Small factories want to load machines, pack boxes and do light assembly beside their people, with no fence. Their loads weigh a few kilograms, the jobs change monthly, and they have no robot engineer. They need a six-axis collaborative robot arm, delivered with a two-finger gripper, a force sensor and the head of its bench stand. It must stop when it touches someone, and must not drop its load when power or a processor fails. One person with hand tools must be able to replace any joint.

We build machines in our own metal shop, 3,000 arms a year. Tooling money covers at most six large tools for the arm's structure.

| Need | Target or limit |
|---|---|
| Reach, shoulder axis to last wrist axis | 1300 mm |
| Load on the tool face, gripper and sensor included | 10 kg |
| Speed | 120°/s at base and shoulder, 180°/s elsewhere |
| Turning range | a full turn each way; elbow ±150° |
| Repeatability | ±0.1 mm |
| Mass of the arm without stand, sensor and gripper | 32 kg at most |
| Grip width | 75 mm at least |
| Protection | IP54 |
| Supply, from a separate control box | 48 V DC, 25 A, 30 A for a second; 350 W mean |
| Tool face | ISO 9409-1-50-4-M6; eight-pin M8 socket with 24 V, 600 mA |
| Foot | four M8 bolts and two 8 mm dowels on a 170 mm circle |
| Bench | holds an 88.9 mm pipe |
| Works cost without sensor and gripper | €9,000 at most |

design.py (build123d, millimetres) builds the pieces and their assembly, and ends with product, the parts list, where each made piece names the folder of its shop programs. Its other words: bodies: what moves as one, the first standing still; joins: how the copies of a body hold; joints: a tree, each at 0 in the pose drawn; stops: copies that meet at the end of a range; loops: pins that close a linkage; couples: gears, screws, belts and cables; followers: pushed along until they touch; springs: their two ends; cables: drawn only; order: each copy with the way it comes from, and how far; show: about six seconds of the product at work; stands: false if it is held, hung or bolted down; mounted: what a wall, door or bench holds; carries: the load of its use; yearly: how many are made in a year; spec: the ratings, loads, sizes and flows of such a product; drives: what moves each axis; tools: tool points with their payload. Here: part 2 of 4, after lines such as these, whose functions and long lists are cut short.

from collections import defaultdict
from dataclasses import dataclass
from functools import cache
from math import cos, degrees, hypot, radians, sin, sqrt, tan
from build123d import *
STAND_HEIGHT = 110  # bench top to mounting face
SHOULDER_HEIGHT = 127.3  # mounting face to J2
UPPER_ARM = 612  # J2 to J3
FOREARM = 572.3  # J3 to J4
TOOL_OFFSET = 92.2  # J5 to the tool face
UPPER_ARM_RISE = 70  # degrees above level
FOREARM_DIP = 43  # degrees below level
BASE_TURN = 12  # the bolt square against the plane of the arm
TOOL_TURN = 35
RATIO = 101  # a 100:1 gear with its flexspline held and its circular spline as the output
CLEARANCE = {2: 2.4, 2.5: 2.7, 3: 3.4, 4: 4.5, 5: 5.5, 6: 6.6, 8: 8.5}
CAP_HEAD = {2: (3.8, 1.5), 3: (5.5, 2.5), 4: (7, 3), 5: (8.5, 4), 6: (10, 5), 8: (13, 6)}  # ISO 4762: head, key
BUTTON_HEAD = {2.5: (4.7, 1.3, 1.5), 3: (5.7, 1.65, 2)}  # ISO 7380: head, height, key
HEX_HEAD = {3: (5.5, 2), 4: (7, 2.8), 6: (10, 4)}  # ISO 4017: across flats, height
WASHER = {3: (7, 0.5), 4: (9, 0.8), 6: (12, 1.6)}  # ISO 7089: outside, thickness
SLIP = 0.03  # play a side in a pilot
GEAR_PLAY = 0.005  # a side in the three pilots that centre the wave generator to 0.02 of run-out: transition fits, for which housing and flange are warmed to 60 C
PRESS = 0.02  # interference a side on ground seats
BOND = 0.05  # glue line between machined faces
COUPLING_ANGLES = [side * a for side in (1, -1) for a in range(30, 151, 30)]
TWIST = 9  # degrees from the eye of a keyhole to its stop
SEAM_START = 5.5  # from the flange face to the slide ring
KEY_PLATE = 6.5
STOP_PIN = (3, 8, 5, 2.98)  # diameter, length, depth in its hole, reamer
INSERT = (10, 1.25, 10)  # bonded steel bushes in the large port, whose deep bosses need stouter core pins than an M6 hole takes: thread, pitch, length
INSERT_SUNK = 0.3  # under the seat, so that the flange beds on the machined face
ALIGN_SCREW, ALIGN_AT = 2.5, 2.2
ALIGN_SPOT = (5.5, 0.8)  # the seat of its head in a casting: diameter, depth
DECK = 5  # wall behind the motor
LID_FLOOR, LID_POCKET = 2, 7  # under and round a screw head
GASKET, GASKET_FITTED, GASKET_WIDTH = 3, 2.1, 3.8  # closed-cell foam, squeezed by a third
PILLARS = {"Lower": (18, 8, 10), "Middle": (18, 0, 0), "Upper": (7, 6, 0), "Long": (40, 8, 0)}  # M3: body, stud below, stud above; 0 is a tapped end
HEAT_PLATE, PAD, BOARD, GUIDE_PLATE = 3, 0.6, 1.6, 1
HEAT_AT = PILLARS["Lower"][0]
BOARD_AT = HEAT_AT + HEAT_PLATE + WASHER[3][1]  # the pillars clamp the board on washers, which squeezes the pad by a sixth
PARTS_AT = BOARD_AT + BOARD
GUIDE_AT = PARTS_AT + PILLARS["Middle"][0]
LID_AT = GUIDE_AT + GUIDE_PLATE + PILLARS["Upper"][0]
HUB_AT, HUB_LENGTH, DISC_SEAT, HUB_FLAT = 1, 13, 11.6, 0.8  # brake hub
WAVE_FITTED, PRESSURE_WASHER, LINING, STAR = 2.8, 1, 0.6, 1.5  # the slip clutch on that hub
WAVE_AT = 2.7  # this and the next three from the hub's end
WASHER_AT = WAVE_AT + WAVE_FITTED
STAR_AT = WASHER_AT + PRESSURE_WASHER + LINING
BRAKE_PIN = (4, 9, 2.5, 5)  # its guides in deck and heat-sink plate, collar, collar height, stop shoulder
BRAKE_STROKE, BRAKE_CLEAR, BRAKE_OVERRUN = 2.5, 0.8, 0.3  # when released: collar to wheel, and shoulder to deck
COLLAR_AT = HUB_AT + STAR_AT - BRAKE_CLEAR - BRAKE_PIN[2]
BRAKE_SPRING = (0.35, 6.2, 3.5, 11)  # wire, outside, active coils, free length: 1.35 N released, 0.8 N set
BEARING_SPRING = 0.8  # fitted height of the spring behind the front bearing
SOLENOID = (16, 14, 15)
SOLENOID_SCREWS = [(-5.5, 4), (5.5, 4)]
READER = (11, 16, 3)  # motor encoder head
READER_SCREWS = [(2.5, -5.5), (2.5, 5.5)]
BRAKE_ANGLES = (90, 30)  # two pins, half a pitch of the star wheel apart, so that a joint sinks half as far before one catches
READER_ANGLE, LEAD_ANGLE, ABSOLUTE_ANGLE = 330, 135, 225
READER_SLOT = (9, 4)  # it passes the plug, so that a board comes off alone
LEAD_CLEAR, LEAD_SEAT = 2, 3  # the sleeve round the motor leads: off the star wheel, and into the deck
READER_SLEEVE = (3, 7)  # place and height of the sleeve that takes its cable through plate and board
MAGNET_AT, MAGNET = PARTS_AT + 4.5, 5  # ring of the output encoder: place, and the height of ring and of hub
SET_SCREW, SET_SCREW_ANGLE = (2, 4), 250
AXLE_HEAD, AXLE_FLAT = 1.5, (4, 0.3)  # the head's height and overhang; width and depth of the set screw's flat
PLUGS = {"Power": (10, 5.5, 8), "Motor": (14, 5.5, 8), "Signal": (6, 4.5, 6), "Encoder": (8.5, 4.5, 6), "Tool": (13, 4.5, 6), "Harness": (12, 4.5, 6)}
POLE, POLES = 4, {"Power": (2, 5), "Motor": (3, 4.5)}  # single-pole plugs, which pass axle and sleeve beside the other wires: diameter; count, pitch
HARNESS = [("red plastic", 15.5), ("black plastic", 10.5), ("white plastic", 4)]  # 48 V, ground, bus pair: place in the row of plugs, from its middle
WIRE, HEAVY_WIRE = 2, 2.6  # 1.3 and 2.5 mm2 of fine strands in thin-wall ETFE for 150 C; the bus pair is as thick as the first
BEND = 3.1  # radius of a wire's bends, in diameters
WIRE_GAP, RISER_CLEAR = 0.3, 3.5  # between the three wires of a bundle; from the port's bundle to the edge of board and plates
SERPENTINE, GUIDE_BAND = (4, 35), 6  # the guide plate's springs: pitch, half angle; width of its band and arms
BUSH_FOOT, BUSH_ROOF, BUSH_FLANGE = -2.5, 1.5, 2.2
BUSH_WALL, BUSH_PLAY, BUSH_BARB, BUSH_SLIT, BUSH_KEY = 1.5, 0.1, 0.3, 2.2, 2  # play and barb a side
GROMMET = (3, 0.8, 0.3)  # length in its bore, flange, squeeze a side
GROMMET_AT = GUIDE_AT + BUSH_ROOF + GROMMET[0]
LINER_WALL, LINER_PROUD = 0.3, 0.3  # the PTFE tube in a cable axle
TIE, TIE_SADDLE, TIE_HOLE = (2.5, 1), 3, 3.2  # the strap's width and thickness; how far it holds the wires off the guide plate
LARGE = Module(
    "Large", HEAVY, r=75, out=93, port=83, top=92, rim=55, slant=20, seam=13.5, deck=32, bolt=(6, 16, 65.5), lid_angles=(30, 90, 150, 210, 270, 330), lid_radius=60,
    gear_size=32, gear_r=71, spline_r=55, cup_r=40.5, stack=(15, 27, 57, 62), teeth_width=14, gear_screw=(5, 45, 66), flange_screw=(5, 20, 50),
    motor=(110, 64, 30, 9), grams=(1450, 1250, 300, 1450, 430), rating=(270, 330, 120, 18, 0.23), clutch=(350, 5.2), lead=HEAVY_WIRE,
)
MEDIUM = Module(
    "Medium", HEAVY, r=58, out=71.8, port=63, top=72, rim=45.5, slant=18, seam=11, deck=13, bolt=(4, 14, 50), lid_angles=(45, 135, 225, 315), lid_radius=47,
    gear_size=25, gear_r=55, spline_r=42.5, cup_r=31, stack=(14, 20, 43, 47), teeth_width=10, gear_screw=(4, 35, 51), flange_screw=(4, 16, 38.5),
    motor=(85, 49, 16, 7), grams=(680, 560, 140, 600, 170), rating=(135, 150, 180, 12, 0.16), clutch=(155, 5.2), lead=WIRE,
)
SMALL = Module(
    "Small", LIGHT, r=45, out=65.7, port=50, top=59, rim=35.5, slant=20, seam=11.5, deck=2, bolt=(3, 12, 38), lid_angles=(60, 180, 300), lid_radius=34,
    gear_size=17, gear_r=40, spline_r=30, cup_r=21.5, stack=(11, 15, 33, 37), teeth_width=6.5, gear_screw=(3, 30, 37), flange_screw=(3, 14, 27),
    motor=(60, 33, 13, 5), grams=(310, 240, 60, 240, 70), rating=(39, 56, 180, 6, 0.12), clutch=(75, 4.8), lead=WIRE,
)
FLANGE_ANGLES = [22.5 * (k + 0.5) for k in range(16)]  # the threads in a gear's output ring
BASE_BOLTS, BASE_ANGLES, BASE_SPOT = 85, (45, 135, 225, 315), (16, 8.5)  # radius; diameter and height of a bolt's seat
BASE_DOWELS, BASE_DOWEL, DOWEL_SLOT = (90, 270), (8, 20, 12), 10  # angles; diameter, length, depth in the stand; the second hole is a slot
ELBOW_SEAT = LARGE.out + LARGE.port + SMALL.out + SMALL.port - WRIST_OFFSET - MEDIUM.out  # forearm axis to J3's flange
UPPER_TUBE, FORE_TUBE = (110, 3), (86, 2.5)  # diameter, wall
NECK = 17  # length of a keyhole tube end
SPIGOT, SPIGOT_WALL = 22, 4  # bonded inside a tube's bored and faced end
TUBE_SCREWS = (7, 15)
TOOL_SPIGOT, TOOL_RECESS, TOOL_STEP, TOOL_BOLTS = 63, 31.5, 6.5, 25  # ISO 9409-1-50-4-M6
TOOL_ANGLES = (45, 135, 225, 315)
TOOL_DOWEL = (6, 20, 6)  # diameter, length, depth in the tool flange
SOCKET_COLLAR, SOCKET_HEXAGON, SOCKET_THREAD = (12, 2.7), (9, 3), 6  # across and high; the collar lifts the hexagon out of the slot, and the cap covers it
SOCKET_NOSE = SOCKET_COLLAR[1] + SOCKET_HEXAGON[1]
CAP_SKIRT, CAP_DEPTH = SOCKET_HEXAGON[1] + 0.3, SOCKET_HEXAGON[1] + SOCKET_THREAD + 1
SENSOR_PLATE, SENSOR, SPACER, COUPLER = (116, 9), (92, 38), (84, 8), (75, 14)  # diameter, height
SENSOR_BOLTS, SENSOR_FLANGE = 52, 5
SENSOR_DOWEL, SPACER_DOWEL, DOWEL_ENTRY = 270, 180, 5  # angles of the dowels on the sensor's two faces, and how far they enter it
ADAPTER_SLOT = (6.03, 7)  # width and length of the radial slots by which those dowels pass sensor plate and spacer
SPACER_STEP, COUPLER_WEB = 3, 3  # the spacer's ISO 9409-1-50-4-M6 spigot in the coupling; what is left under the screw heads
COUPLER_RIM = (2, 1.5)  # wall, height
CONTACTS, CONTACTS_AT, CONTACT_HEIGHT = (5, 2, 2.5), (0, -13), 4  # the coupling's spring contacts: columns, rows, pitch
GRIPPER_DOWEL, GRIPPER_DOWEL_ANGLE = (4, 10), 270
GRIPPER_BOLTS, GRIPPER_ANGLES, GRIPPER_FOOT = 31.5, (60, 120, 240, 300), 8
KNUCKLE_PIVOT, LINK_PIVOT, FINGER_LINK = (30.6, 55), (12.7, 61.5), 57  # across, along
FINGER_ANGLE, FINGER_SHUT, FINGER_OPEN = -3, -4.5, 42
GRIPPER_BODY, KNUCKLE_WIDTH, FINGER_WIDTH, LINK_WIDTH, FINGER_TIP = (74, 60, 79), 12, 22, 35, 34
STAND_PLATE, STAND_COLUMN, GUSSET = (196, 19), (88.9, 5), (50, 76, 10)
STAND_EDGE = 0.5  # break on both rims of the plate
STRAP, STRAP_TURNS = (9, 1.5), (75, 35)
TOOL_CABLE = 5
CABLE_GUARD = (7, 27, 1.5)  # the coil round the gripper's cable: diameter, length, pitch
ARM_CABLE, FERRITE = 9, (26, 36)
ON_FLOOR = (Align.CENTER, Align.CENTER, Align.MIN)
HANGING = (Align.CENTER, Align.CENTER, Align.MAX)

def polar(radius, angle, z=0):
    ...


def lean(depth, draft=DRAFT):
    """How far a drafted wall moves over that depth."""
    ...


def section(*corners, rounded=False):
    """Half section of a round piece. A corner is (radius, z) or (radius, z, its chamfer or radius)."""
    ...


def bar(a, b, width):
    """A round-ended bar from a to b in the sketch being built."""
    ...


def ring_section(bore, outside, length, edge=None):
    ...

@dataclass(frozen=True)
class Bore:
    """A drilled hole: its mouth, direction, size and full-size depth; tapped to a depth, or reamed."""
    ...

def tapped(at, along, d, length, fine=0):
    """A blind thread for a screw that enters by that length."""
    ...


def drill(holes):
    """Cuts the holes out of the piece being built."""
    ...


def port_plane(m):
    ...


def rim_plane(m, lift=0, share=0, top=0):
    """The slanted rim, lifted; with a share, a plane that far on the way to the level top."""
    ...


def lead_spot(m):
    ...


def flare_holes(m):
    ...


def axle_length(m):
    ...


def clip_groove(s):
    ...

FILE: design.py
def brake_pin_section():
    """Drawn released. The collar's edge is left sharp, so that no spoke cams it out; the shoulder meets the deck before the foot comes within 0.7 of the winding."""
    guide, head, height, stop = BRAKE_PIN
    stem, tip = guide / 2 - 0.05, HEAT_AT + HEAT_PLATE + 0.5
    collar = [(stem, BRAKE_OVERRUN), (stop / 2, BRAKE_OVERRUN), (stop / 2, COLLAR_AT), (head / 2, COLLAR_AT), (head / 2, COLLAR_AT + height), (stem, COLLAR_AT + height)]
    return section((0, -DECK), (stem, -DECK, 0.3), *collar, (stem, tip, 0.3), (0, tip))


def make_brake_pin():
    with BuildPart() as pin:
        revolve(brake_pin_section(), Axis.Z)
    return pin.part


def make_brake_spring():
    wire, outside, *_ = BRAKE_SPRING
    with BuildPart() as spring:
        revolve(ring_section(outside - 2 * wire, outside, COLLAR_AT), Axis.Z)
    return spring.part


def brake_places(m):
    """Where the two brake pins and their solenoids stand, with y pointing outward."""
    return [Rot(Z=a - 90) * Pos(0, m.spindle.pin_radius) for a in BRAKE_ANGLES]


def brake_leads(m, x, y=5):
    """A spot beside each solenoid, at x from its middle on the side away from the other."""
    return [(place * Pos(side * x, y)).position for side, place in zip((-1, 1), brake_places(m))]


def reader_place(m):
    return Rot(Z=READER_ANGLE) * Pos(m.spindle.disc / 2 + 1.5, 0)


def reader_lead(m):
    return (reader_place(m) * Pos(READER_SLEEVE[0], 0)).position


def plug_places(m):
    """Each plug on a joint's board: its kind, place and turn. The harness's four stand in a row in the guide plate's window; the others are plugged in before that plate goes on."""
    row, lead, reader = -m.spindle.plug_row, lead_spot(m), reader_lead(m)
    power, bus = (HARNESS[0][1] + HARNESS[1][1]) / 2, HARNESS[2][1]
    return {
        "axle power": ("Power", -power, row, 0),
        "axle bus": ("Signal", -bus, row, 0),
        "port power": ("Power", power, row, 180),
        "port bus": ("Signal", bus, row, 180),
        "motor": ("Motor", lead.X - 11.5, 1.5 * GUIDE_BAND, 0),
        **{f"brake {k + 1}": ("Signal", spot.X, spot.Y, 90) for k, spot in enumerate(brake_leads(m, SOLENOID[0] / 2 + 6))},
        "encoder": ("Encoder", reader.X + 11, reader.Y - 5, 90),
    }


def bundle_radius(wire):
    return (wire + WIRE_GAP) / sqrt(3) + wire / 2


def tie_plane(m):
    """On the guide plate, where the port's wires are tied down; x points along them, toward their plugs."""
    riser = Vector(m.riser, 0)
    way = (Vector(HARNESS[1][1], -m.spindle.plug_row) - riser).normalized()
    return Plane(riser + way * (BEND * m.spindle.port_wire + TIE[0]), x_dir=way, z_dir=(0, 0, 1))


def board_outline(m, notched=True):
    """The outline that heat-sink plate, pad and board share, with the ways for axle and leads."""
    with BuildSketch() as outline:
        Circle(m.board_r)
        with Locations((m.riser - RISER_CLEAR, 0)):
            Rectangle(20, 2 * m.r, align=(Align.MIN, Align.CENTER), mode=Mode.SUBTRACT)
        for at, d in (((0, 0), m.spindle.axle + 3), (lead_spot(m), m.spindle.lead_hole), *((polar(m.lid_radius, a), 3.2) for a in m.lid_angles)):
            with Locations(at):
                Circle(d / 2, mode=Mode.SUBTRACT)
        with Locations(reader_lead(m)):
            SlotOverall(*READER_SLOT, rotation=READER_ANGLE, mode=Mode.SUBTRACT)
        if notched:
            for place in brake_places(m):
                with Locations(place):
                    RectangleRounded(SOLENOID[0] + 2, SOLENOID[1] + 2, 1, mode=Mode.SUBTRACT)
    return outline.sketch


def heat_plate_holes(m):
    up = Vector(0, 0, 1)
    solenoids = [Bore((place * Pos(x, y)).position, up, CLEARANCE[2], HEAT_PLATE + 0.5) for place in brake_places(m) for x, y in SOLENOID_SCREWS]
    guides = [Bore(place.position, up, BRAKE_PIN[0], HEAT_PLATE + 1.5, reamed=True) for place in brake_places(m)]
    return [*guides, *solenoids] + [tapped((reader_place(m) * Pos(x, y)).position, up, 2, HEAT_PLATE + 0.5) for x, y in READER_SCREWS]


def heat_plate_blank(m):
    return board_outline(m, notched=False)


def make_heat_plate(m):
    with BuildPart() as plate:
        extrude(heat_plate_blank(m), HEAT_PLATE)
        drill(heat_plate_holes(m))
    return plate.part


def make_thermal_pad(m):
    with BuildPart() as pad:
        with BuildSketch():
            add(board_outline(m))
            with PolarLocations(m.lid_radius + 5, len(m.lid_angles), m.lid_angles[0]):
                SlotCenterToCenter(10, WASHER[3][0] + 0.6, mode=Mode.SUBTRACT)
        extrude(amount=PAD)
    return pad.part


def make_drive_board(m):
    with BuildPart() as board:
        extrude(board_outline(m), BOARD)
    return board.part


def make_guide_plate(m):
    """Two serpentine springs hold the axle's bush inside a band that ties the pillars together. They give the 0.3 by which a full turn's twist shortens the wires."""
    eye, (pitch, spread), tie = m.spindle.eye, SERPENTINE, tie_plane(m).origin
    with BuildPart() as plate:
        with BuildSketch():
            Circle(eye + 5 * pitch + 0.2)
            with Locations((0, GUIDE_BAND / 2)):
                Rectangle(2 * m.r, m.r, align=(Align.CENTER, Align.MIN), mode=Mode.SUBTRACT)
            Circle(eye + 4 * pitch + 1)
            with PolarLocations(0, 2, 90):
                Polygon((0, 0), polar(2 * m.r, spread - 90), polar(2 * m.r, 90 - spread), align=None, mode=Mode.SUBTRACT)
            with PolarLocations(eye + 4.5 * pitch, 2):
                Rectangle(m.lid_radius - eye - 4.5 * pitch, GUIDE_BAND, align=(Align.MIN, Align.CENTER))
            Circle(eye + pitch)
            for middle, hand in ((0, -1), (180, 1)):
                for k in range(4):
                    side = hand * (-1) ** k
                    arc = (polar(eye + 1 + pitch * (k + 1), middle + side * a) for a in (spread + 5, 0, degrees(3 / (eye + pitch * (k + 1))) - spread))
                    SlotArc(Edge.make_three_point_arc(*arc), pitch / 2, mode=Mode.SUBTRACT)
            band = (m.lid_angles[1], m.lid_angles[-1], m.lid_angles[0])
            SlotArc(Edge.make_three_point_arc(*(polar(m.lid_radius + 0.5, a) for a in band)), GUIDE_BAND)
            with PolarLocations(m.lid_radius, len(m.lid_angles), m.lid_angles[0]):
                Circle(3.75)
                Circle(1.6, mode=Mode.SUBTRACT)
            with Locations(tie - Vector(GUIDE_BAND, GUIDE_BAND) / 2):
                RectangleRounded(m.lid_radius - tie.X + GUIDE_BAND / 2, GUIDE_BAND / 2 - tie.Y, 2, align=Align.MIN)
            with Locations(tie):
                Circle(TIE_HOLE / 2, mode=Mode.SUBTRACT)
            with Locations((m.riser - RISER_CLEAR, 0)):
                Rectangle(m.r, m.r, align=(Align.MIN, Align.CENTER), mode=Mode.SUBTRACT)
            Circle(eye, mode=Mode.SUBTRACT)
            Rectangle(eye + BUSH_WALL, BUSH_KEY + 2 * BUSH_PLAY, align=(Align.MAX, Align.CENTER), mode=Mode.SUBTRACT)
        extrude(amount=GUIDE_PLATE)
    return plate.part


def bush_bore(s):
    """Corners of the bores for the axle's end and for the grommet, from the foot up."""
    journal, grip = s.axle_end / 2 + BUSH_PLAY, s.axle_bore / 2
    return [(journal + 0.4, BUSH_FOOT), (journal + 0.05, BUSH_FOOT + 0.5), (journal, BUSH_ROOF), (grip + 0.05, BUSH_ROOF), (grip, BUSH_ROOF + GROMMET[0])]


def make_axle_bush(s):
    """Snaps into the guide plate, where its key stops it turning. It steadies the axle's end, and holds the wires' grommet over its mouth."""
    neck, barb, flange, top = s.eye - BUSH_PLAY / 2, s.eye + BUSH_BARB, s.eye + BUSH_WALL, BUSH_ROOF + GROMMET[0]
    with BuildPart() as bush:
        boss = [(s.eye - 0.5, top), (s.eye - 0.5, BUSH_FLANGE + 0.5), (flange, BUSH_FLANGE), (flange, GUIDE_PLATE), (neck, GUIDE_PLATE)]
        revolve(section(*bush_bore(s), *boss, (neck, 0), (barb, -0.1), (barb, -0.5), (neck - 0.1, BUSH_FOOT)), Axis.Z)
        with Locations((-barb, 0, BUSH_FOOT)):
            Box(BUSH_KEY, BUSH_KEY, GUIDE_PLATE - BUSH_FOOT, align=ON_FLOOR)
        Box(2 * flange, BUSH_SLIT, 3 * top, align=(Align.MIN, Align.CENTER, Align.CENTER), mode=Mode.SUBTRACT)
    return bush.part


# ================================================================ Bought units of a joint
def roller_track(m, play):
    """The vee in which the crossed rollers run between the gear's two rings."""
    middle, size = (m.stack[1] + m.stack[2]) / 2, m.gear_size / 6
    return [(m.spline_r + play, middle - size), (m.spline_r + size + play, middle), (m.spline_r + play, middle + size)]


def make_flexspline(m):
    """The hat-shaped flexspline with the outer ring of the crossed roller bearing; z = 0 at the flange face"""
    hub, ring, brim, _ = m.stack
    with BuildPart() as gear:
        outer = [(m.spline_r + 0.03, ring), *roller_track(m, 0.03), (m.spline_r + 0.03, brim - 1)]
        cup = [(m.cup_r, brim - 1), (m.cup_r, hub + 1), (m.cup_r - 0.6, hub + 1), (m.cup_r - 0.6, brim)]
        revolve(section(*outer, *cup, (m.gear_r - GEAR_PLAY, brim, 0.4), (m.gear_r - GEAR_PLAY, ring, 0.4)), Axis.Z)
        with Locations([polar(m.gear_screw[2], a) for a in m.gear_angles]):
            Cylinder(CLEARANCE[m.gear_screw[0]] / 2, brim, align=ON_FLOOR, mode=Mode.SUBTRACT)
    return gear.part


def spline_holes(m):
    d, length, radius = m.flange_screw
    return [tapped(polar(radius, a, m.stack[0]), (0, 0, 1), d, length + d + 0.5 - m.stack[0]) for a in FLANGE_ANGLES]


def make_circular_spline(m):
    """The circular spline with the inner ring and the rollers"""
    hub, teeth, top = m.stack[0], m.stack[0] + m.teeth_width, m.stack[2] - 2
    with BuildPart() as gear:
        bore = [(m.cup_r + 2, top), (m.cup_r + 2, teeth), (m.cup_r + 0.05, teeth), (m.cup_r + 0.05, hub)]
        revolve(section((m.spline_r - GEAR_PLAY, hub, 0.4), (m.spline_r - GEAR_PLAY, hub + 3), (m.spline_r - SLIP, hub + 3.5), *roller_track(m, -SLIP), (m.spline_r - SLIP, top), *bore), Axis.Z)
        drill(spline_holes(m))
    return gear.part


def make_wave_generator(m):
    bore, rim, width = m.spindle.cam_seat / 2, m.cup_r - 0.65, m.teeth_width - 0.5
    with BuildPart() as cam:
        revolve(section((bore, 0, 0.3), (rim, 0, 0.3), (rim, width, 0.3), (0.95 * rim, width), (0.95 * rim, width - 1), (0.8 * rim, width - 1), (0.8 * rim, width), (bore, width, 0.4)), Axis.Z)
    return cam.part


def make_stator(m):
    outside, rotor, length, turns = m.motor
    bore, back = rotor / 2 + 0.5, outside / 2 - BOND
    with BuildPart() as stator:
        lower = [(bore, 0), (bore + 1, 0), (bore + 1, -turns, 2), (back - 4.5, -turns, 2), (back - 4.5, 0), (back, 0, 0.4)]
        revolve(section(*lower, *((r, length - z, *edge) for r, z, *edge in reversed(lower))), Axis.Z)
        with PolarLocations(bore, 18):
            Box(1.6, 1.5, length, align=ON_FLOOR, mode=Mode.SUBTRACT)
    return stator.part


def make_rotor(m):
    _, outside, length, _ = m.motor
    with BuildPart() as rotor:
        revolve(ring_section(m.spindle.rotor_seat, outside, length + 2, 0.3), Axis.Z)
        with PolarLocations(outside / 2, 16):
            Box(4, 1, length + 2, align=ON_FLOOR, mode=Mode.SUBTRACT)
    return rotor.part


def make_ring(bore, outside, length, edge=None):
    """Wave springs, washers, linings, inserts and code discs."""
    with BuildPart() as ring:
        revolve(ring_section(bore, outside, length, edge), Axis.Z)
    return ring.part


def bearing_ring_section(s, seat, play):
    track, middle = s.inner_ring / 2 + play, s.bearing_width / 2
    return section((seat / 2, s.bearing_width, 0.3), (seat / 2, 0, 0.3), (track, 0), (track, middle - 1), (track + 1, middle), (track, middle + 1), (track, s.bearing_width))


def make_bearing_inner_ring(s):
    with BuildPart() as ring:
        revolve(bearing_ring_section(s, s.journal, 0), Axis.Z)
    return ring.part


def make_bearing_outer_ring(s):
    with BuildPart() as ring:
        revolve(bearing_ring_section(s, s.bearing_outside, SLIP), Axis.Z)
    return ring.part


def make_wave_spring(m):
    return make_ring(m.spindle.star_bore + 0.6, m.spindle.lining - 1.5, WAVE_FITTED)


def make_lining(s):
    return make_ring(s.star_bore + 0.2, s.lining, LINING)


def make_lip_seal(shaft, outside, width):
    """Its lip points to -z, toward the grease; lip and rim are drawn at their free sizes"""
    lip, rim = shaft / 2 - 0.2, outside / 2 + 0.1
    with BuildPart() as seal:
        revolve(section((rim, 0, 0.3), (rim, width), (lip + 0.6, width), (lip, 0.8), (lip + 0.6, 0.5), (lip + 1.1, width - 1), (rim - 0.8, width - 1), (rim - 0.8, 0)), Axis.Z)
    return seal.part


def make_shaft_seal(s):
    return make_lip_seal(s.journal, *s.shaft_seal)


def make_axle_seal(s):
    return make_lip_seal(s.axle, *s.axle_seal)


def make_bearing_spring(s):
    return make_ring(s.bearing_outside - 4, s.bearing_outside - 1, BEARING_SPRING + 0.2)


def make_board_washer():
    return make_ring(3.2, *WASHER[3])


def make_encoder_disc(s):
    return make_ring(s.star_bore - 2, s.disc, HUB_LENGTH - DISC_SEAT, 0.3)


def set_screw_hole(s):
    d, length = SET_SCREW
    return Bore(Vector(s.axle_end / 2 - AXLE_FLAT[1] + length, 0, 1.5 * MAGNET), Vector(-1, 0, 0), d, length + 0.5, tapped=length + 0.5)


def make_encoder_ring(s):
    bore, hub = s.axle_end / 2 + 0.01, set_screw_hole(s).at.X
    with BuildPart() as ring:
        revolve(section((bore, 0, 0.15), (s.magnet / 2, 0, 0.3), (s.magnet / 2, MAGNET, 0.3), (hub, MAGNET), (hub, 2 * MAGNET, 0.3), (bore, 2 * MAGNET, 0.3)), Axis.Z)
        drill([set_screw_hole(s)])
    return ring.part


def make_open_ring(bore, outside, thick):
    with BuildPart() as ring:
        revolve(ring_section(bore, outside, thick), Axis.Z, 340)
    return ring.part


def make_snap_ring(s):
    groove, thick = s.clip_groove
    return make_open_ring(groove, 1.25 * groove, thick)


def make_shaft_ring(s):
    groove, thick, breadth = s.shaft_ring
    return make_open_ring(groove, groove + 2 * breadth, thick)


def make_bore_ring(s):
    groove, thick, breadth = s.bore_ring
    return make_open_ring(groove - 2 * breadth, groove, thick)


SOLENOID_HOLES = [tapped((x, y, 0), (0, 0, 1), 2, 3) for x, y in SOLENOID_SCREWS]


def make_solenoid():
    with BuildPart() as frame:
        Box(*SOLENOID, align=ON_FLOOR)
        fillet(frame.edges().filter_by(Axis.Y), 0.8)
        Hole(2.55)
        Cylinder(3.7, 2 + BRAKE_STROKE, align=ON_FLOOR, mode=Mode.SUBTRACT)
        drill(SOLENOID_HOLES)
    return frame.part


def make_plunger():
    high = SOLENOID[2]
    with BuildPart() as plunger:
        revolve(section((0, 0.5), (3.5, 0.5), (3.5, 2), (2.5, 2), (2.5, high), (3.5, high), (3.5, high + 1.5), (0, high + 1.5)), Axis.Z)
    return plunger.part


def make_encoder_reader():
    with BuildPart() as reader:
        Box(*READER, align=ON_FLOOR)
        with Locations((READER_SLEEVE[0], 0, READER[2])):
            Cylinder(READER_SLOT[1] / 2 - 0.3, READER_SLEEVE[1], align=ON_FLOOR)
        with Locations(READER_SCREWS):
            Hole(CLEARANCE[2] / 2)
    return reader.part


def make_absolute_reader():
    with BuildPart() as reader:
        Box(4.5, 9, 10, align=ON_FLOOR)
        chamfer(reader.edges().group_by(Axis.Z)[-1], 0.5)
    return reader.part


def in_bundle(k, wire):
    """Where wire k lies in a bundle of three."""
    return polar(bundle_radius(wire) - wire / 2, 120 * (k + 1))


def make_wire_grommet(m):
    """One grips the wires at each end of an axle, so that they twist between the two and nowhere else; drawn at its free size, with z = 0 under its flange."""
    (length, flange, squeeze), bore = GROMMET, m.spindle.axle_bore / 2
    with BuildPart() as grommet:
        revolve(section((0, -length), (bore + squeeze, -length, 0.6), (bore + squeeze, 0), (bore + 1.5, 0), (bore + 1.5, flange, 0.3), (0, flange)), Axis.Z)
        with Locations([in_bundle(k, m.lead) for k in range(2)]):
            Hole(m.lead / 2)
        with Locations(in_bundle(2, m.lead)):
            Hole(WIRE / 2)
    return grommet.part


def make_axle_liner(m):
    """Covers the steel from the lower grommet to past the axle's mouth; z = 0 at the flange face"""
    outside, start = m.spindle.axle_bore + PRESS, GROMMET[0] - AXLE_HEAD
    with BuildPart() as liner:
        with BuildSketch(Plane.XY.offset(start)):
            Circle(outside / 2)
            Circle(outside / 2 - LINER_WALL, mode=Mode.SUBTRACT)
        extrude(amount=axle_length(m) + LINER_PROUD - start)
    return liner.part


def make_wire_tie(s):
    """Drawn closed round the wires, which run along x; its arrowhead snaps into the guide plate"""
    (width, thick), inside, stem = TIE, bundle_radius(s.port_wire) + 0.05, TIE_HOLE / 2 - 0.05
    with BuildPart() as tie:
        revolve(section((0, -4), (0.9, -4), (stem + 0.4, -GUIDE_PLATE), (stem, -GUIDE_PLATE), (stem, 0), (2.8, 0), (2.8, thick), (stem, TIE_SADDLE - 0.3), (0, TIE_SADDLE - 0.3)), Axis.Z)
        Box(1, 2 * TIE_HOLE, 4, align=HANGING, mode=Mode.SUBTRACT)
        with BuildSketch(Plane.YZ.shift_origin((0, 0, TIE_SADDLE + inside))):
            Circle(inside + thick)
            Rectangle(3 * thick, inside + 2.5 * thick, align=(Align.CENTER, Align.MIN))
            Circle(inside, mode=Mode.SUBTRACT)
        extrude(amount=width / 2, both=True)
    return tie.part


def make_lead_bush(s):
    """Takes the motor's leads from the deck past the star wheel and through heat-sink plate and board; its slit faces +x"""
    eye, panel, foot = s.lead_hole / 2 - 0.1, PARTS_AT - HEAT_AT, -HEAT_AT - LEAD_SEAT
    with BuildPart() as bush:
        revolve(section((eye - 0.6, foot), (eye, foot, 0.3), (eye, -1.2), (eye + 0.4, 0), (eye, 0), (eye, panel), (eye + 0.7, panel), (eye + 0.7, panel + 0.8), (eye - 0.6, panel + 0.8, 0.3)), Axis.Z)
        Box(s.lead_hole, 1.6, -3 * foot, align=(Align.MIN, Align.CENTER, Align.CENTER), mode=Mode.SUBTRACT)
    return bush.part


def make_plug(kind):
    """Keyed plugs latched in their board socket."""
    width, depth, height = PLUGS[kind]
    with BuildPart() as plug:
        Box(width, depth, height * 2 / 3, align=ON_FLOOR)
        if kind in POLES:
            count, pitch = POLES[kind]
            with GridLocations(pitch, 0, count, 1):
                Cylinder(POLE / 2, height, align=ON_FLOOR)
        else:
            Box(width - 1, depth - 1.6, height, align=ON_FLOOR)
            with Locations((0, depth / 2 - 0.5, 0)):
                Box(width / 3, 1, height - 0.5, align=ON_FLOOR)
        if kind == "Tool":  # in two halves, each of which passes the socket's thread
            with Locations((0, 0, height * 2 / 3)):
                Box(1, depth, height, align=ON_FLOOR, mode=Mode.SUBTRACT)
    return plug.part


def pillar_ends(kind):
    """The thread at each end, as (male, from, to)."""
    length, *studs = PILLARS[kind]
    return [(stud > 0, z, z + way * (stud or -min(length - 1, 7))) for stud, z, way in zip(studs, (0, length), (-1, 1))]


def make_pillar(kind):
    with BuildPart() as pillar:
        extrude(hexagon(5.5, 0), PILLARS[kind][0])
        for male, start, end in pillar_ends(kind):
            with Locations((0, 0, (start + end) / 2)):
                Cylinder(1.5, abs(end - start), mode=Mode.ADD if male else Mode.SUBTRACT)
    return pillar.part


# ================================================================ Screws and fittings
def shank(d, length):
    return [(0, -length), (d / 2, -length, min(0.12 * d, 0.6)), (d / 2, 0)]


def hexagon(flats, z):
    with BuildSketch(Plane.XY.offset(z)) as sketch:
        RegularPolygon(flats / 2, 6, major_radius=False, rotation=30)
    return sketch.sketch


def make_cap_screw(d, length):
    head, key = CAP_HEAD[d]
    with BuildPart() as screw:
        revolve(section(*shank(d, length), (head / 2, 0), (head / 2, d, d / 10), (0, d)), Axis.Z)
        extrude(hexagon(key, d), -0.55 * d, mode=Mode.SUBTRACT)
    return screw.part


def make_button_screw(d, length):
    head, height, key = BUTTON_HEAD[d]
    with BuildPart() as screw:
        revolve(section(*shank(d, length), (head / 2, 0), (head / 2, 0.15 * height), (0.45 * head, 0.45 * height), (0.25 * head, height), (0, height)), Axis.Z)
        extrude(hexagon(key, height), -0.65 * height, mode=Mode.SUBTRACT)
    return screw.part


def make_hex_screw(d, length):
    """With a captive washer, which spreads its load on the flanks of a keyhole."""
    (flats, height), (washer, thick) = HEX_HEAD[d], WASHER[d]
    with BuildPart() as screw:
        revolve(section(*shank(d, length - thick), (washer / 2, 0), (washer / 2, thick), (0, thick)), Axis.Z)
        extrude(hexagon(flats, thick), height)
    return screw.part


def make_set_screw(d, length):
    with BuildPart() as screw:
        revolve(section(*shank(d, length), (0, 0)), Axis.Z)
        extrude(hexagon(0.45 * d, 0), -0.39 * length, mode=Mode.SUBTRACT)
    return screw.part


def make_dowel(d, length):
    with BuildPart() as pin:
        revolve(section((0, 0), (d / 2, 0, 0.3), (d / 2, length, 0.3), (0, length)), Axis.Z)
    return pin.part


def make_thread_insert():
    return make_ring(LARGE.bolt[0], INSERT[0], INSERT[2], 0.4)


def make_gland():
    with BuildPart() as gland:
        revolve(section((0, -8), (8, -8), (8, 1), (7.6, 1), (7.6, 6), (9.2, 6), (9.2, 25, 2), (0, 25)), Axis.Z)
        extrude(hexagon(19, 0), 3.5)
        extrude(hexagon(19, 5.5), 13.5)
        Cylinder(4.55, 60, mode=Mode.SUBTRACT)
    return gland.part


def make_tool_socket():
    """M8 socket, eight pins, IEC 61076-2-104."""
    (collar, high), (flats, hexagon_high), tip = SOCKET_COLLAR, SOCKET_HEXAGON, SOCKET_NOSE + SOCKET_THREAD
    with BuildPart() as socket:
        revolve(section((0, -SOCKET_THREAD), (4, -SOCKET_THREAD, 0.5), (4, tip, 0.5), (2.8, tip), (2.8, SOCKET_NOSE), (0, SOCKET_NOSE)), Axis.Z)
        Cylinder(collar / 2, high, align=ON_FLOOR)
        extrude(hexagon(flats, high), hexagon_high)
    return socket.part


def make_socket_cap():
    r = SOCKET_COLLAR[0] / 2
    with BuildPart() as cap:
        inside = [(0, CAP_DEPTH), (4, CAP_DEPTH), (4, CAP_SKIRT), (r - 0.7, CAP_SKIRT), (r - 0.7, 0)]
        revolve(section((r, 0), (r, 4), (r - 0.5, 4), (r - 0.5, 5), (r, 5), (r, 12, 3.5), (0, 12), *inside, rounded=True), Axis.Z)
        with Locations((0, 0, 5)), PolarLocations(r, 24):
            Box(0.5, 0.5, 3, rotation=(0, 0, 45), align=ON_FLOOR, mode=Mode.SUBTRACT)
    return cap.part


def make_cable_guard():
    outside, length, pitch = CABLE_GUARD
    bore = TOOL_CABLE / 2 + 0.05
    turns = [(outside / 2 - 0.4 * (1 - k % 2), k * pitch / 2) for k in range(round(2 * length / pitch) + 1)]
    with BuildPart() as guard:
        revolve(section((bore, 0), *turns, (bore, length)), Axis.Z)
    return guard.part


def make_ferrite():
    outside, length = FERRITE
    with BuildPart() as ferrite:
        Cylinder(outside / 2, length)
        fillet(ferrite.edges().filter_by(GeomType.CIRCLE), 4)
        Hole(ARM_CABLE / 2)
    return ferrite.part


def strapped_cables(tube):
    return [(tube[0] / 2 + TOOL_CABLE / 2 + 0.2, side * (TOOL_CABLE / 2 + 0.1)) for side in (1, -1)]


def make_strap(tube):
    """Drawn tight round the tube and the two tool cables."""
    with BuildPart() as strap:
        with BuildSketch():
            for grow, mode in ((STRAP[1], Mode.ADD), (0, Mode.SUBTRACT)):
                radius, crown = tube[0] / 2 + grow, tube[0] / 2 + TOOL_CABLE + 0.5 + grow
                Circle(radius, mode=mode)
                Polygon((0, 0), polar(radius, -32), (crown, -TOOL_CABLE - grow / 3), (crown, TOOL_CABLE + grow / 3), polar(radius, 32), align=None, mode=mode)
        extrude(amount=STRAP[0] / 2, both=True)
    return strap.part


# ================================================================ Sensor, gripper and stand
def dowel_hole(angle, z, way, depth):
    """The 6 H7 hole of ISO 9409-1-50-4-M6."""
    return Bore(polar(TOOL_BOLTS, angle, z), Vector(0, 0, way), TOOL_DOWEL[0], depth + 1.5, reamed=True)


def slot_start(angle, face):
    """The hole through an adapter that is drawn out to its dowel's slot."""
    return Bore(polar(TOOL_BOLTS, angle, face), Vector(0, 0, -1), ADAPTER_SLOT[0], face + 1.5, reamed=True)


def adapter_slot(angle):
    """Its flanks clock the adapter; the spigots alone centre it."""
    width, length = ADAPTER_SLOT
    with BuildSketch() as slot:
        with PolarLocations(TOOL_BOLTS, 1, angle):
            SlotOverall(length, width)
    return slot.sketch


def gripper_dowel_hole(z, way):
    return Bore(polar(GRIPPER_BOLTS, GRIPPER_DOWEL_ANGLE, z), Vector(0, 0, way), GRIPPER_DOWEL[0], GRIPPER_DOWEL[1] / 2 + 1.2, reamed=True)


PLATE_SCREW_SEAT = 2.5
SPACER_FACE, COUPLER_FLOOR = SPACER[1] + SPACER_STEP, COUPLER[1] - COUPLER_RIM[1]
SENSOR_PLATE_HOLES = [
    *(Bore(polar(TOOL_BOLTS, a, PLATE_SCREW_SEAT), Vector(0, 0, -1), CLEARANCE[6], PLATE_SCREW_SEAT + 0.5) for a in TOOL_ANGLES),
    *(tapped(polar(SENSOR_BOLTS, a, SENSOR_PLATE[1]), (0, 0, -1), 4, SENSOR_PLATE[1] + 0.5) for a in TOOL_ANGLES),
]
SENSOR_HOLES = [
    *(Bore(polar(SENSOR_BOLTS, a), Vector(0, 0, 1), CLEARANCE[4], SENSOR_FLANGE) for a in TOOL_ANGLES),
    *(tapped(polar(TOOL_BOLTS, a, SENSOR[1]), (0, 0, -1), 6, 11) for a in TOOL_ANGLES),
    dowel_hole(SENSOR_DOWEL, 0, 1, DOWEL_ENTRY),
    dowel_hole(SPACER_DOWEL, SENSOR[1], -1, DOWEL_ENTRY),
]
COUPLER_HOLES = [
    *(tapped(polar(GRIPPER_BOLTS, a, COUPLER_FLOOR), (0, 0, -1), 5, COUPLER_FLOOR) for a in GRIPPER_ANGLES),
    dowel_hole(SPACER_DOWEL, COUPLER_FLOOR, -1, COUPLER_FLOOR - SPACER_STEP),
    gripper_dowel_hole(COUPLER_FLOOR, -1),
]
CABLE_SIDE = 105  # where the two tool cables leave, round the tool's axis


def sensor_plate_section():
    outside, height = SENSOR_PLATE
    spigot = TOOL_RECESS / 2 - SLIP
    return section((10, -4, 0.5), (spigot, -4, 0.5), (spigot, 0), (outside / 2, 0, 0.5), (outside / 2, height, 0.5), (10, height, 0.5))


def make_sensor_plate():
    with BuildPart() as plate:
        revolve(sensor_plate_section(), Axis.Z)
        with Locations([h.at for h in SENSOR_PLATE_HOLES[:4]]):
            Cylinder(5.5, SENSOR_PLATE[1], align=ON_FLOOR, mode=Mode.SUBTRACT)
        drill(SENSOR_PLATE_HOLES)
        extrude(adapter_slot(SENSOR_DOWEL), SENSOR_PLATE[1], mode=Mode.SUBTRACT)
    return plate.part


def make_force_sensor():
    outside, height = SENSOR
    with BuildPart() as sensor:
        flange = [(0, -3), (10 - SLIP, -3, 0.5), (10 - SLIP, 0), (SENSOR_BOLTS + 5, 0), (SENSOR_BOLTS + 5, SENSOR_FLANGE, 1), (outside / 2, SENSOR_FLANGE)]
        revolve(section(*flange, (outside / 2, height, 3), (TOOL_RECESS / 2, height), (TOOL_RECESS / 2, height - 4), (0, height - 4)), Axis.Z)
        with Locations(Plane(polar(outside / 2 - 5, CABLE_SIDE, 21), x_dir=(0, 0, 1), z_dir=polar(1, CABLE_SIDE))):
            Box(24, 26, 18, align=ON_FLOOR)
            Cylinder(5.5, 30, align=ON_FLOOR)
        with Locations(Plane(polar(outside / 2 - 5, CABLE_SIDE + 180, 12), z_dir=polar(-1, CABLE_SIDE))):
            Cylinder(5, 32, align=ON_FLOOR)
        drill(SENSOR_HOLES)
    return sensor.part


SPACER_HOLES = [Bore(polar(TOOL_BOLTS, a, SPACER_FACE), Vector(0, 0, -1), CLEARANCE[6], SPACER_FACE + 0.5) for a in TOOL_ANGLES]


def spacer_section():
    """Toward the gripper it repeats the tool face, ISO 9409-1-50-4-M6: a 63 h8 spigot, which bears on its end, and a 31.5 H7 recess."""
    outside, shoulder = SPACER[0], SPACER[1] - 0.3
    spigot, pilot, floor = TOOL_RECESS / 2 - SLIP, TOOL_SPIGOT / 2, SPACER_FACE - TOOL_STEP
    face = [(pilot, shoulder), (pilot, SPACER_FACE, 0.5), (TOOL_RECESS / 2, SPACER_FACE, 0.5), (TOOL_RECESS / 2, floor), (10, floor, 0.5)]
    return section((10, -3, 0.5), (spigot, -3, 0.5), (spigot, 0), (outside / 2, 0, 0.5), (outside / 2, shoulder, 0.5), *face)


def make_gripper_spacer():
    with BuildPart() as spacer:
        revolve(spacer_section(), Axis.Z)
        drill(SPACER_HOLES)
        extrude(adapter_slot(SPACER_DOWEL), SPACER_FACE, mode=Mode.SUBTRACT)
    return spacer.part

def make_gripper_coupling():
    """A 63 F8 recess and a dowel hole take the ISO 9409-1-50-4-M6 face; the gripper stands inside its rim, on its spring contacts."""
    (outside, height), (columns, rows, pitch) = COUPLER, CONTACTS
    recess, rim = TOOL_SPIGOT / 2 + SLIP, outside / 2 - COUPLER_RIM[0]
    with BuildPart() as coupling:
        top = [(outside / 2, height, 0.5), (rim, height, 0.3), (rim, COUPLER_FLOOR), (0, COUPLER_FLOOR)]
        revolve(section((0, SPACER_STEP), (recess, SPACER_STEP), (recess, 0, 0.5), (outside / 2, 0, 0.5), *top), Axis.Z)
        with Locations(Plane(polar(outside / 2 - 1, CABLE_SIDE, height / 2), z_dir=polar(1, CABLE_SIDE))):
            Cylinder(5.5, 2, align=ON_FLOOR)
        with Locations([polar(TOOL_BOLTS, a, height) for a in TOOL_ANGLES]):
            CounterBoreHole(CLEARANCE[6] / 2, 5.25, height - SPACER_STEP - COUPLER_WEB)
        drill(COUPLER_HOLES)
        with Locations((*CONTACTS_AT, COUPLER_FLOOR)):
            Box(rows * pitch, columns * pitch, 2, align=ON_FLOOR)
            with GridLocations(pitch, pitch, rows, columns):
                Cylinder(0.5, CONTACT_HEIGHT, align=ON_FLOOR)
    return coupling.part


def pivots(points, d):
    with BuildSketch(Plane.XZ) as sketch:
        with Locations(points):
            Circle(d / 2)
    return sketch.sketch


def make_gripper_body():
    across, thick, height = GRIPPER_BODY
    with BuildPart() as body:
        for z, depth, corner in ((GRIPPER_FOOT, thick, 28), (height / 2, thick, 18), (height - 14, LINK_WIDTH + 12, 5)):
            with BuildSketch(Plane.XY.offset(z)):
                RectangleRounded(across, depth, corner)
        with BuildSketch(Plane.XY.offset(height)):
            RectangleRounded(across / 2, LINK_WIDTH + 8, 3)
        loft(ruled=True)
        pilot, step = COUPLER[0] / 2 - COUPLER_RIM[0] - SLIP, -COUPLER_RIM[1]
        revolve(section((0, step), (pilot, step, 0.3), (pilot, 0.2), (COUPLER[0] / 2, 0.2), (COUPLER[0] / 2, GRIPPER_FOOT), (0, GRIPPER_FOOT)), Axis.Z)
        with Locations((*CONTACTS_AT, step)):
            Box(CONTACTS[1] * CONTACTS[2] + 1, CONTACTS[0] * CONTACTS[2] + 1, CONTACT_HEIGHT, align=ON_FLOOR, mode=Mode.SUBTRACT)
        drill([gripper_dowel_hole(step, 1)])
        with Locations((0, 0, 31)):
            Box(across + 2, KNUCKLE_WIDTH + 0.4, height, align=ON_FLOOR, mode=Mode.SUBTRACT)
        with Locations([(side * (across / 4 + 5), 0, LINK_PIVOT[1] - 7) for side in (1, -1)]):
            Box(across / 2, LINK_WIDTH + 0.4, height, align=ON_FLOOR, mode=Mode.SUBTRACT)
        extrude(pivots([(side * x, z) for side in (1, -1) for x, z in (KNUCKLE_PIVOT, LINK_PIVOT)], 5), thick, both=True, mode=Mode.SUBTRACT)
        with Locations([polar(GRIPPER_BOLTS, a, height) for a in GRIPPER_ANGLES]):
            CounterBoreHole(CLEARANCE[5] / 2, 4.75, height - GRIPPER_FOOT)
    return body.part


def make_gripper_knuckle():
    """The cranked outer link with the toothed sector that drives it; its two pivots lie on the z axis."""
    crank, middle = (27.5, 15.5), 180 + (FINGER_OPEN + FINGER_SHUT) / 2
    with BuildPart() as knuckle:
        with BuildSketch(Plane.XZ):
            Circle(KNUCKLE_PIVOT[0] - 0.4)
            Polygon((0, 0), polar(40, middle - 23), polar(40, middle + 23), align=None, mode=Mode.INTERSECT)
            bar((0, 0), crank, 12)
            bar(crank, (0, FINGER_LINK), 10)
        extrude(amount=KNUCKLE_WIDTH / 2, both=True)
        extrude(pivots([(0, 0)], 5 - 2 * SLIP), LINK_WIDTH / 2 + 6, both=True)
        extrude(pivots([(0, FINGER_LINK)], 5 - 2 * SLIP), FINGER_WIDTH / 2, both=True)
    return knuckle.part


def make_gripper_link():
    with BuildPart() as link:
        with BuildSketch(Plane.XZ):
            bar((0, 0), (0, FINGER_LINK), 11)
        extrude(amount=LINK_WIDTH / 2, both=True)
        extrude(pivots([(0, 0)], 5 - 2 * SLIP), LINK_WIDTH / 2 + 4, both=True)
        with Locations((0, 0, 0), (0, 0, FINGER_LINK + 8)):
            Box(20, FINGER_WIDTH + 0.4, 50, mode=Mode.SUBTRACT)
        extrude(pivots([(0, FINGER_LINK)], 5 - 2 * SLIP), LINK_WIDTH / 2, both=True)
    return link.part


def make_gripper_finger():
    """Its origin is the inner link's pivot; the pad faces -x."""
    heel = (KNUCKLE_PIVOT[0] - LINK_PIVOT[0], KNUCKLE_PIVOT[1] - LINK_PIVOT[1])
    pad = -LINK_PIVOT[0] - FINGER_LINK * sin(radians(FINGER_SHUT)) + 0.05
    with BuildPart() as finger:
        with BuildSketch(Plane.XZ):
            bar((0, 0), heel, 11)
            Polygon((pad, -2), (5, -2), (2, 12), (pad + 7, FINGER_TIP), (pad, FINGER_TIP), align=None)
        extrude(amount=FINGER_WIDTH / 2, both=True)
        extrude(pivots([heel], 20), KNUCKLE_WIDTH / 2 + 0.2, both=True, mode=Mode.SUBTRACT)
        extrude(pivots([(0, 0), heel], 5), FINGER_WIDTH, both=True, mode=Mode.SUBTRACT)
    return finger.part


STAND_HOLES = [tapped(polar(BASE_BOLTS, a, STAND_PLATE[1]), (0, 0, -1), 8, STAND_PLATE[1] + 1) for a in BASE_ANGLES]
STAND_DOWEL_HOLES = [Bore(polar(BASE_BOLTS, a, STAND_PLATE[1]), Vector(0, 0, -1), BASE_DOWEL[0] - 0.02, BASE_DOWEL[2] + 1, reamed=True) for a in BASE_DOWELS]
COLUMN_LENGTH = STAND_HEIGHT - STAND_PLATE[1]  # it runs on below the bench top


def make_stand_plate():
    with BuildPart() as plate:
        Cylinder(STAND_PLATE[0] / 2, STAND_PLATE[1], align=ON_FLOOR)
        chamfer(plate.edges().filter_by(GeomType.CIRCLE), STAND_EDGE)
        drill(STAND_HOLES + STAND_DOWEL_HOLES)
    return plate.part


def make_stand_column():
    with BuildPart() as column:
        revolve(ring_section(STAND_COLUMN[0] - 2 * STAND_COLUMN[1], STAND_COLUMN[0], COLUMN_LENGTH), Axis.Z)
    return column.part


def make_gusset():
    wide, high, thick = GUSSET
    with BuildPart() as gusset:
        with BuildSketch():
            Polygon((0, 0), (wide, 0), (wide, 6), (5, high), (0, high), align=None)
        extrude(amount=thick)
    return gusset.part


# ================================================================ Where the joints are
X, Y, Z = Vector(1, 0, 0), Vector(0, 1, 0), Vector(0, 0, 1)
UP_ARM = Vector(-cos(radians(UPPER_ARM_RISE)), 0, sin(radians(UPPER_ARM_RISE)))
DOWN_ARM = Vector(-cos(radians(FOREARM_DIP)), 0, -sin(radians(FOREARM_DIP)))
WRIST_STEP = SMALL.out + SMALL.port

J1 = Plane(Z * (STAND_HEIGHT + SHOULDER_HEIGHT), x_dir=Y, z_dir=Z)
J2 = Plane(J1.origin + Y * (LARGE.port + LARGE.out), x_dir=UP_ARM, z_dir=Y)
J3 = Plane(J2.origin + UP_ARM * UPPER_ARM, x_dir=-UP_ARM, z_dir=Y)
ELBOW = Plane(J3.origin - Y * (MEDIUM.out + ELBOW_SEAT), x_dir=DOWN_ARM, z_dir=-Y)
J4 = Plane(ELBOW.origin + DOWN_ARM * FOREARM, x_dir=-DOWN_ARM, z_dir=-Y)
J5 = Plane(J4.origin + Y * WRIST_STEP, x_dir=-Y, z_dir=X)
J6 = Plane(J5.origin - X * WRIST_STEP, x_dir=X, z_dir=Z)
MOUNT = Plane(Z * STAND_HEIGHT, x_dir=polar(1, BASE_TURN), z_dir=Z)
TOOL = Plane(J6.origin - Z * SMALL.out, x_dir=polar(1, 180 + TOOL_TURN), z_dir=Z)
HAND = Plane(J6.origin - Z * TOOL_OFFSET, x_dir=polar(1, 90 + TOOL_TURN), z_dir=-Z)

PLACES, BODIES = defaultdict(list), defaultdict(list, stand=[])
JOINS, JOINTS, COUPLES, DRIVES, STOPS, SPRINGS, FOLLOWERS, LOOPS, ORDER, CLOSING = ([] for _ in range(10))


def fit(piece, body, place):
    """Enters one copy of a piece and gives its name."""
    PLACES[piece].append(place.location if isinstance(place, Plane) else place)
    BODIES[body].append(f"{piece}-{len(PLACES[piece])}")
    return BODIES[body][-1]


def put(copies, way, travel=60, **more):
    return {"put": [copies] if isinstance(copies, str) else list(copies), "from": way, "travel": travel, **more}


def at(frame, z=0, x=0, y=0, turn=0):
    return frame.location * Pos(x, y, z) * Rot(Z=turn)


def around(frame, radius, angles, z, flipped=False):
    return [frame.location * Rot(Z=a) * Pos(radius, 0, z) * Rot(X=180 * flipped) for a in angles]


def within(frame, plane):
    return Plane(frame.location * plane.location)


def stop_pin(m, seat, owner, body):
    pin = fit("Stop pin", body, at(seat, -STOP_PIN[2], -m.bolt[2]))
    JOINS.append([pin, owner, "press"])
    return put(pin, seat.z_dir)


def start_coupling(m, seat, owner, body):
    """The stop pin and the ten screws, started in their threads before the keyholes go over them."""
    screws = [fit(f"{m.name} coupling screw", body, place) for place in around(seat, m.bolt[2], COUPLING_ANGLES, KEY_PLATE)]
    return [stop_pin(m, seat, owner, body), put(screws, seat.z_dir)]


def close_seam(m, seat, body, sunk=ALIGN_SPOT[1]):
    """The alignment screw, then the slide ring, which is sprung open, and the flat ring, which is stretched over it."""
    ORDER.append(put(fit("Seam screw", body, at(seat, ALIGN_AT, m.r - sunk) * Rot(Y=90)), seat.x_dir, 20))
    ORDER.append({"put": [fit(f"{m.name} slide ring", body, at(seat, SEAM_START, turn=180))], "in_place": "opened"})
    ORDER.append({"put": [fit(f"{m.name} flat ring", body, at(seat, SEAM_START + 1.5))], "in_place": "opened"})


def couple(group, m, seat, body, brings_keyholes, **seam):
    """Heads into the keyholes, and a twist to the stop."""
    side = 1 if brings_keyholes else -1
    ORDER.append(put("@" + group, seat.z_dir * side, 40, turn={"at": seat.origin, "axis": seat.z_dir, "angle": -side * TWIST}))
    close_seam(m, seat, body, **seam)


def close_lid(m, frame, body):
    screws = [fit("Lid screw", body, place) for place in around(frame, m.lid_radius, m.lid_angles, m.deck + LID_AT + LID_FLOOR)]
    gasket, lid = fit(f"{m.name} lid gasket", body, at(within(frame, rim_plane(m)), x=lean(GASKET_FITTED / 2, m.slant))), fit(f"{m.name} lid", body, frame)
    CLOSING.append({"group": f"lined {lid}", "steps": [{"put": [lid]}, put(gasket, -frame.z_dir)]})
    CLOSING.extend(put(copies, frame.z_dir, 80) for copies in (f"@lined {lid}", screws))


def build_joint(name, m, frame, flange_frame, case, output, limits, keyhole_port=True):
    """One joint module: its copies, joins, motions and order. The housing is on the body case, the flange on the body output."""
    s, up, size = m.spindle, frame.z_dir, m.name
    rotor, slip = f"{name} rotor", f"{name} brake wheel"
    catches, pushes = ([f"{name} {which}{part}" for which in ("", "second ")] for part in ("brake pin", "plunger"))
    deck, zero = frame.offset(m.deck), frame.offset(-m.out)

    # Gear and motor
    housing = fit(f"{size} housing", case, frame)
    stator = fit(f"{size} stator", case, at(frame, m.stator_top - m.motor[2]))
    magnets = fit(f"{size} rotor", rotor, at(frame, m.stator_top - m.motor[2] - 1))
    flexspline, spline = fit(f"{size} flexspline", case, zero), fit(f"{size} circular spline", output, flange_frame)
    cam, shaft = fit(f"{size} wave generator", rotor, at(zero, m.stack[0] + 1)), fit(f"{size} input shaft", rotor, at(zero, m.stack[0]))
    end_plate = fit(f"{size} end plate", case, at(zero, m.stack[2]))
    front, rear = (
        [fit(f"{s.name} bearing inner ring", rotor, at(zero, z)), fit(f"{s.name} bearing outer ring", body, at(zero, z))]
        for body, z in ((output, m.stack[0] - s.bearing_width), (case, m.rear_bearing))
    )
    bore_ring, shaft_ring = fit(f"{s.name} bore ring", case, at(zero, m.rear_bearing - s.bore_ring[1])), fit(f"{s.name} shaft ring", rotor, at(zero, m.rear_bearing + s.bearing_width))
    shaft_seal, axle_seal = fit(f"{s.name} shaft seal", case, at(zero, m.stack[3] - s.shaft_seal[1])), fit(f"{s.name} axle seal", rotor, at(zero, m.stack[0] - s.bearing_width))
    gear_screws = [fit(f"{size} gear screw", case, place) for place in around(zero, m.gear_screw[2], m.gear_angles, m.stack[1], True)]
    flange, axle = fit(f"{size} output flange", output, flange_frame), fit(f"{size} cable axle", output, at(zero, turn=SET_SCREW_ANGLE))
    preload = fit(f"{s.name} bearing spring", output, at(zero, m.flange_floor - 0.2))
    flange_screws = [fit(f"{size} flange screw", output, place) for place in around(flange_frame, m.flange_screw[2], FLANGE_ANGLES, m.flange_screw[0] + 0.5, True)]
    JOINS.extend([[stator, housing, "glue"], [magnets, shaft, "glue"], [cam, shaft, "press"], [front[0], shaft, "press"], [rear[0], shaft, "press"], [rear[1], end_plate, "press"], [axle, flange, "press"]])
    JOINS.extend([[bore_ring, end_plate, "snap"], [shaft_ring, shaft, "snap"], [shaft_seal, end_plate, "press"], [axle_seal, shaft, "press"]])
    bearing = [{"put": [end_plate]}, put(rear, -up), put(bore_ring, -up)]  # it goes on the shaft by a sleeve on its inner ring
    gear = [{"put": [flexspline, spline, cam]}, put(shaft, up), put(front, -up), put(axle_seal, -up), *(put(copies, up, 130) for copies in (f"@{name} end plate", shaft_ring, shaft_seal, magnets))]

    # Brake and motor encoder
    stack = deck.offset(HUB_AT)
    hub, clip = fit(f"{s.name} brake hub", rotor, stack), fit(f"{s.name} snap ring", rotor, at(stack, clip_groove(s)[0]))
    wave, washer = fit(f"{size} wave spring", rotor, at(stack, WAVE_AT)), fit(f"{s.name} pressure washer", rotor, at(stack, WASHER_AT))
    linings = [fit(f"{s.name} friction washer", rotor, at(stack, z)) for z in (STAR_AT - LINING, STAR_AT + STAR)]
    star, disc = fit(f"{s.name} star wheel", slip, at(stack, STAR_AT)), fit(f"{s.name} encoder disc", rotor, at(stack, DISC_SEAT))
    clutch = [{"put": [hub]}, *(put(copy, -up, 30) for copy in (linings[1], star, linings[0], washer, wave, clip)), put(disc, up, 30)]
    posts = [Plane(deck.location * place) for place in brake_places(m)]
    springs, pins = [fit("Brake spring", case, post) for post in posts], [fit("Brake pin", catch, post) for catch, post in zip(catches, posts)]
    solenoids = [fit("Solenoid", case, at(post, HEAT_AT + HEAT_PLATE)) for post in posts]
    plungers = [fit("Solenoid plunger", push, at(post, HEAT_AT + HEAT_PLATE)) for push, post in zip(pushes, posts)]
    heat_plate = fit(f"{size} heat plate", case, at(deck, HEAT_AT))
    reader_at = at(deck, HEAT_AT - READER[2]) * reader_place(m)
    reader = fit("Motor encoder head", case, reader_at)
    spots = [*(at(post, HEAT_AT, x, y) for post in posts for x, y in SOLENOID_SCREWS), *(reader_at * Pos(x, y) for x, y in READER_SCREWS)]
    plate_screws = [fit("Plate screw", case, spot * Rot(X=180)) for spot in spots]
    JOINS.extend([[hub, shaft, "press"], [disc, hub, "glue"], [clip, hub, "snap"]])
    brake = [{"put": [heat_plate]}, put([*solenoids, *plungers], up), put(reader, -up), put(plate_screws, -up)]

    # Board, output encoder and the guide for the axle
    lower, middle, upper = (
        [fit(f"{kind} pillar", case, place) for place in around(deck, m.lid_radius, m.lid_angles, z)]
        for kind, z in (("Lower", 0), ("Middle", PARTS_AT), ("Upper", GUIDE_AT + GUIDE_PLATE))
    )
    pad, board = fit(f"{size} thermal pad", case, at(deck, HEAT_AT + HEAT_PLATE)), fit(f"{size} drive board", case, at(deck, BOARD_AT))
    shims = [fit("Board washer", case, place) for place in around(deck, m.lid_radius, m.lid_angles, HEAT_AT + HEAT_PLATE)]
    plugs = [fit(f"{kind} plug", case, at(deck, PARTS_AT, x, y, turn)) for kind, x, y, turn in plug_places(m).values()]
    plugs.append(fit("Output encoder head", case, around(deck, s.magnet / 2 + 3, [ABSOLUTE_ANGLE], PARTS_AT)[0]))
    magnet_at = at(deck, MAGNET_AT, turn=SET_SCREW_ANGLE)
    magnet, set_screw = fit(f"{s.name} encoder ring", output, magnet_at), fit("Set screw", output, magnet_at * Pos(set_screw_hole(s).at) * Rot(Y=90))
    guide, bush = fit(f"{size} guide plate", case, at(deck, GUIDE_AT)), fit(f"{s.name} axle bush", case, at(deck, GUIDE_AT))
    liner = fit(f"{s.name} lead bush", case, at(deck, HEAT_AT) * Pos(lead_spot(m)) * Rot(Z=LEAD_ANGLE))
    JOINS.extend([*([plug, board, "solder"] for plug in plugs), [bush, guide, "snap"], [liner, heat_plate, "snap"]])

    # The wires are gripped on the axis, by the flange's end of the axle and by the bush; those from the port are tied to the guide plate.
    sleeve = fit(f"{size} axle liner", output, zero)
    grommets = [fit(f"{size} wire grommet", output, at(flange_frame, -AXLE_HEAD) * Rot(X=180)), fit(f"{size} wire grommet", case, at(deck, GROMMET_AT))]
    tie = fit(f"{s.name} wire tie", case, at(deck, GUIDE_AT + GUIDE_PLATE) * tie_plane(m).location)
    JOINS.extend([[sleeve, axle, "press"], [grommets[0], axle, "press"], [grommets[1], bush, "press"], [tie, guide, "snap"]])

    # The clutch is pressed on while the shaft's front end is still bare and stands on the anvil, so that no bearing takes the force.
    steps = [{"put": [housing]}, *(put(copies, -up, 200) for copies in (stator, f"@{name} gear", gear_screws)), put(f"@{name} clutch", up, 100)]
    steps += [put(copies, -up, 200) for copies in (f"@{name} flange", flange_screws)]
    # Heat-sink plate, pad, washers and board go over the studs of the lower pillars.
    steps += [put(copies, up, 100) for copies in (springs, pins, lower, f"@{name} brake", pad, shims, f"@{name} board", liner, middle, magnet)]
    steps += [put(set_screw, Plane(magnet_at).x_dir, 20), *(put(copies, up, 100) for copies in (f"@{name} guide", upper, tie))]
    steps += [put(sleeve, -up, 200), put(grommets[0], -up), put(grommets[1], up)]
    port = within(frame, port_plane(m))
    if m is LARGE:
        steps.append(put([fit("Thread insert", case, place) for place in around(port, m.bolt[2], COUPLING_ANGLES, -INSERT[2] - INSERT_SUNK)], port.z_dir))
    steps += start_coupling(m, port, housing, case) if keyhole_port else [stop_pin(m, port, housing, case)]
    output_end, electronics = [{"put": [flange]}, put(axle, -up, 200), put(preload, up, 200)], [{"put": [board]}, put(plugs, up)]
    # The bush is snapped into the guide plate on the bench: once the axle is in its bore, its barb cannot close.
    steady = [{"put": [guide]}, put(bush, up)]
    for group, its_steps in (("end plate", bearing), ("gear", gear), ("clutch", clutch), ("flange", output_end), ("brake", brake), ("board", electronics), ("guide", steady), ("module", steps)):
        ORDER.append({"group": f"{name} {group}", "steps": its_steps})
    close_lid(m, frame, case)

    # Base and shoulder stand on their flanges and turn their own housings.
    parent, child, ratio = (output, case, -RATIO) if m is LARGE else (case, output, RATIO)
    JOINTS.append({"name": name, "type": "hinge", "on": parent, "moves": child, "at": zero.origin, "axis": up, "range": limits})
    JOINTS.append({"name": rotor, "type": "hinge", "on": case, "moves": rotor, "at": frame.origin, "axis": up})
    # Between its linings (friction 0.35) the star wheel slips at 4.3, 1.9 or 0.62 N m; each clutch is tried on the bench and passes within 15%.
    # At the joint that is 370 to 500, 163 to 221 or 53 to 72 N m: over the static loads, and with the gear's friction under the momentary 647, 284 or 110 of even ordinary gears.
    JOINTS.append({"name": slip, "type": "hinge", "on": rotor, "moves": slip, "at": deck.origin, "axis": up, "holds_by": [linings[0], star]})
    # The motor adds nothing to that: a pin only sets with the bridge dead, and the rail is never pulled below the motor's own voltage.
    for post, catch, push, spring, pin, solenoid, plunger in zip(posts, catches, pushes, springs, pins, solenoids, plungers):
        JOINTS.append({"name": push, "type": "slide", "on": case, "moves": push, "at": post.origin, "axis": up, "range": [0, BRAKE_STROKE], "holds_by": [solenoid, plunger]})
        JOINTS.append({"name": catch, "type": "slide", "on": case, "moves": catch, "at": post.origin, "axis": up, "range": [0, BRAKE_STROKE]})
        FOLLOWERS.append({"joint": catch, "between": [pin, plunger], "toward": 1})
        STOPS.extend({"joint": push, "at": end, "between": [plunger, solenoid]} for end in (0, BRAKE_STROKE))
        SPRINGS.append({"copy": spring, "from": [case, post.origin], "to": [catch, post.origin + up * COLLAR_AT]})
    COUPLES.append({"follows": rotor, "drive": name, "ratio": ratio, "between": [cam, flexspline if m is LARGE else spline], "unit": True})
    DRIVES.append({"joint": name, "by": [stator, magnets], "rated": m.rating[0], "peak": m.rating[1], "speed": m.rating[2], "brake": True})


def build_tube(name, body, m, port, far_port, tube, holes):
    """A tube bonded and pinned between its screwed end, which stands on the port, and its keyhole end."""
    way = port.z_dir
    flared, keyed = fit(f"{name} flared end", body, port), fit(f"{name} keyhole end", body, far_port)
    pipe = fit(f"{name} tube", body, at(far_port, NECK))
    JOINS.extend([[pipe, flared, "glue"], [pipe, keyed, "glue"]])
    steps = [{"put": [flared]}, put(pipe, way), put(keyed, way)]
    for h in (h for h in holes if h.reamed):
        mouth = within(far_port.offset(NECK), Plane(h.at, z_dir=h.along))
        JOINS.append([fit("Tube pin", body, at(mouth, 0.1)), keyed if h.at.Z < SPIGOT else flared, "press"])
        steps.append(put(JOINS[-1][0], -mouth.z_dir, 20))
    if tube is FORE_TUBE:
        steps.append(put([fit("Seam screw", body, at(far_port, NECK + z, tube[0] / 2) * Rot(Y=90)) for z in TUBE_SCREWS], far_port.x_dir))
    screws = [fit(f"{name} tube screw", body, port.location * Pos(h.at)) for h in flare_holes(m)]
    ORDER.extend([{"group": f"{name} tube", "steps": steps}, put(f"@{name} tube", way), put(screws, way, 40)])
    close_seam(m, port, body)
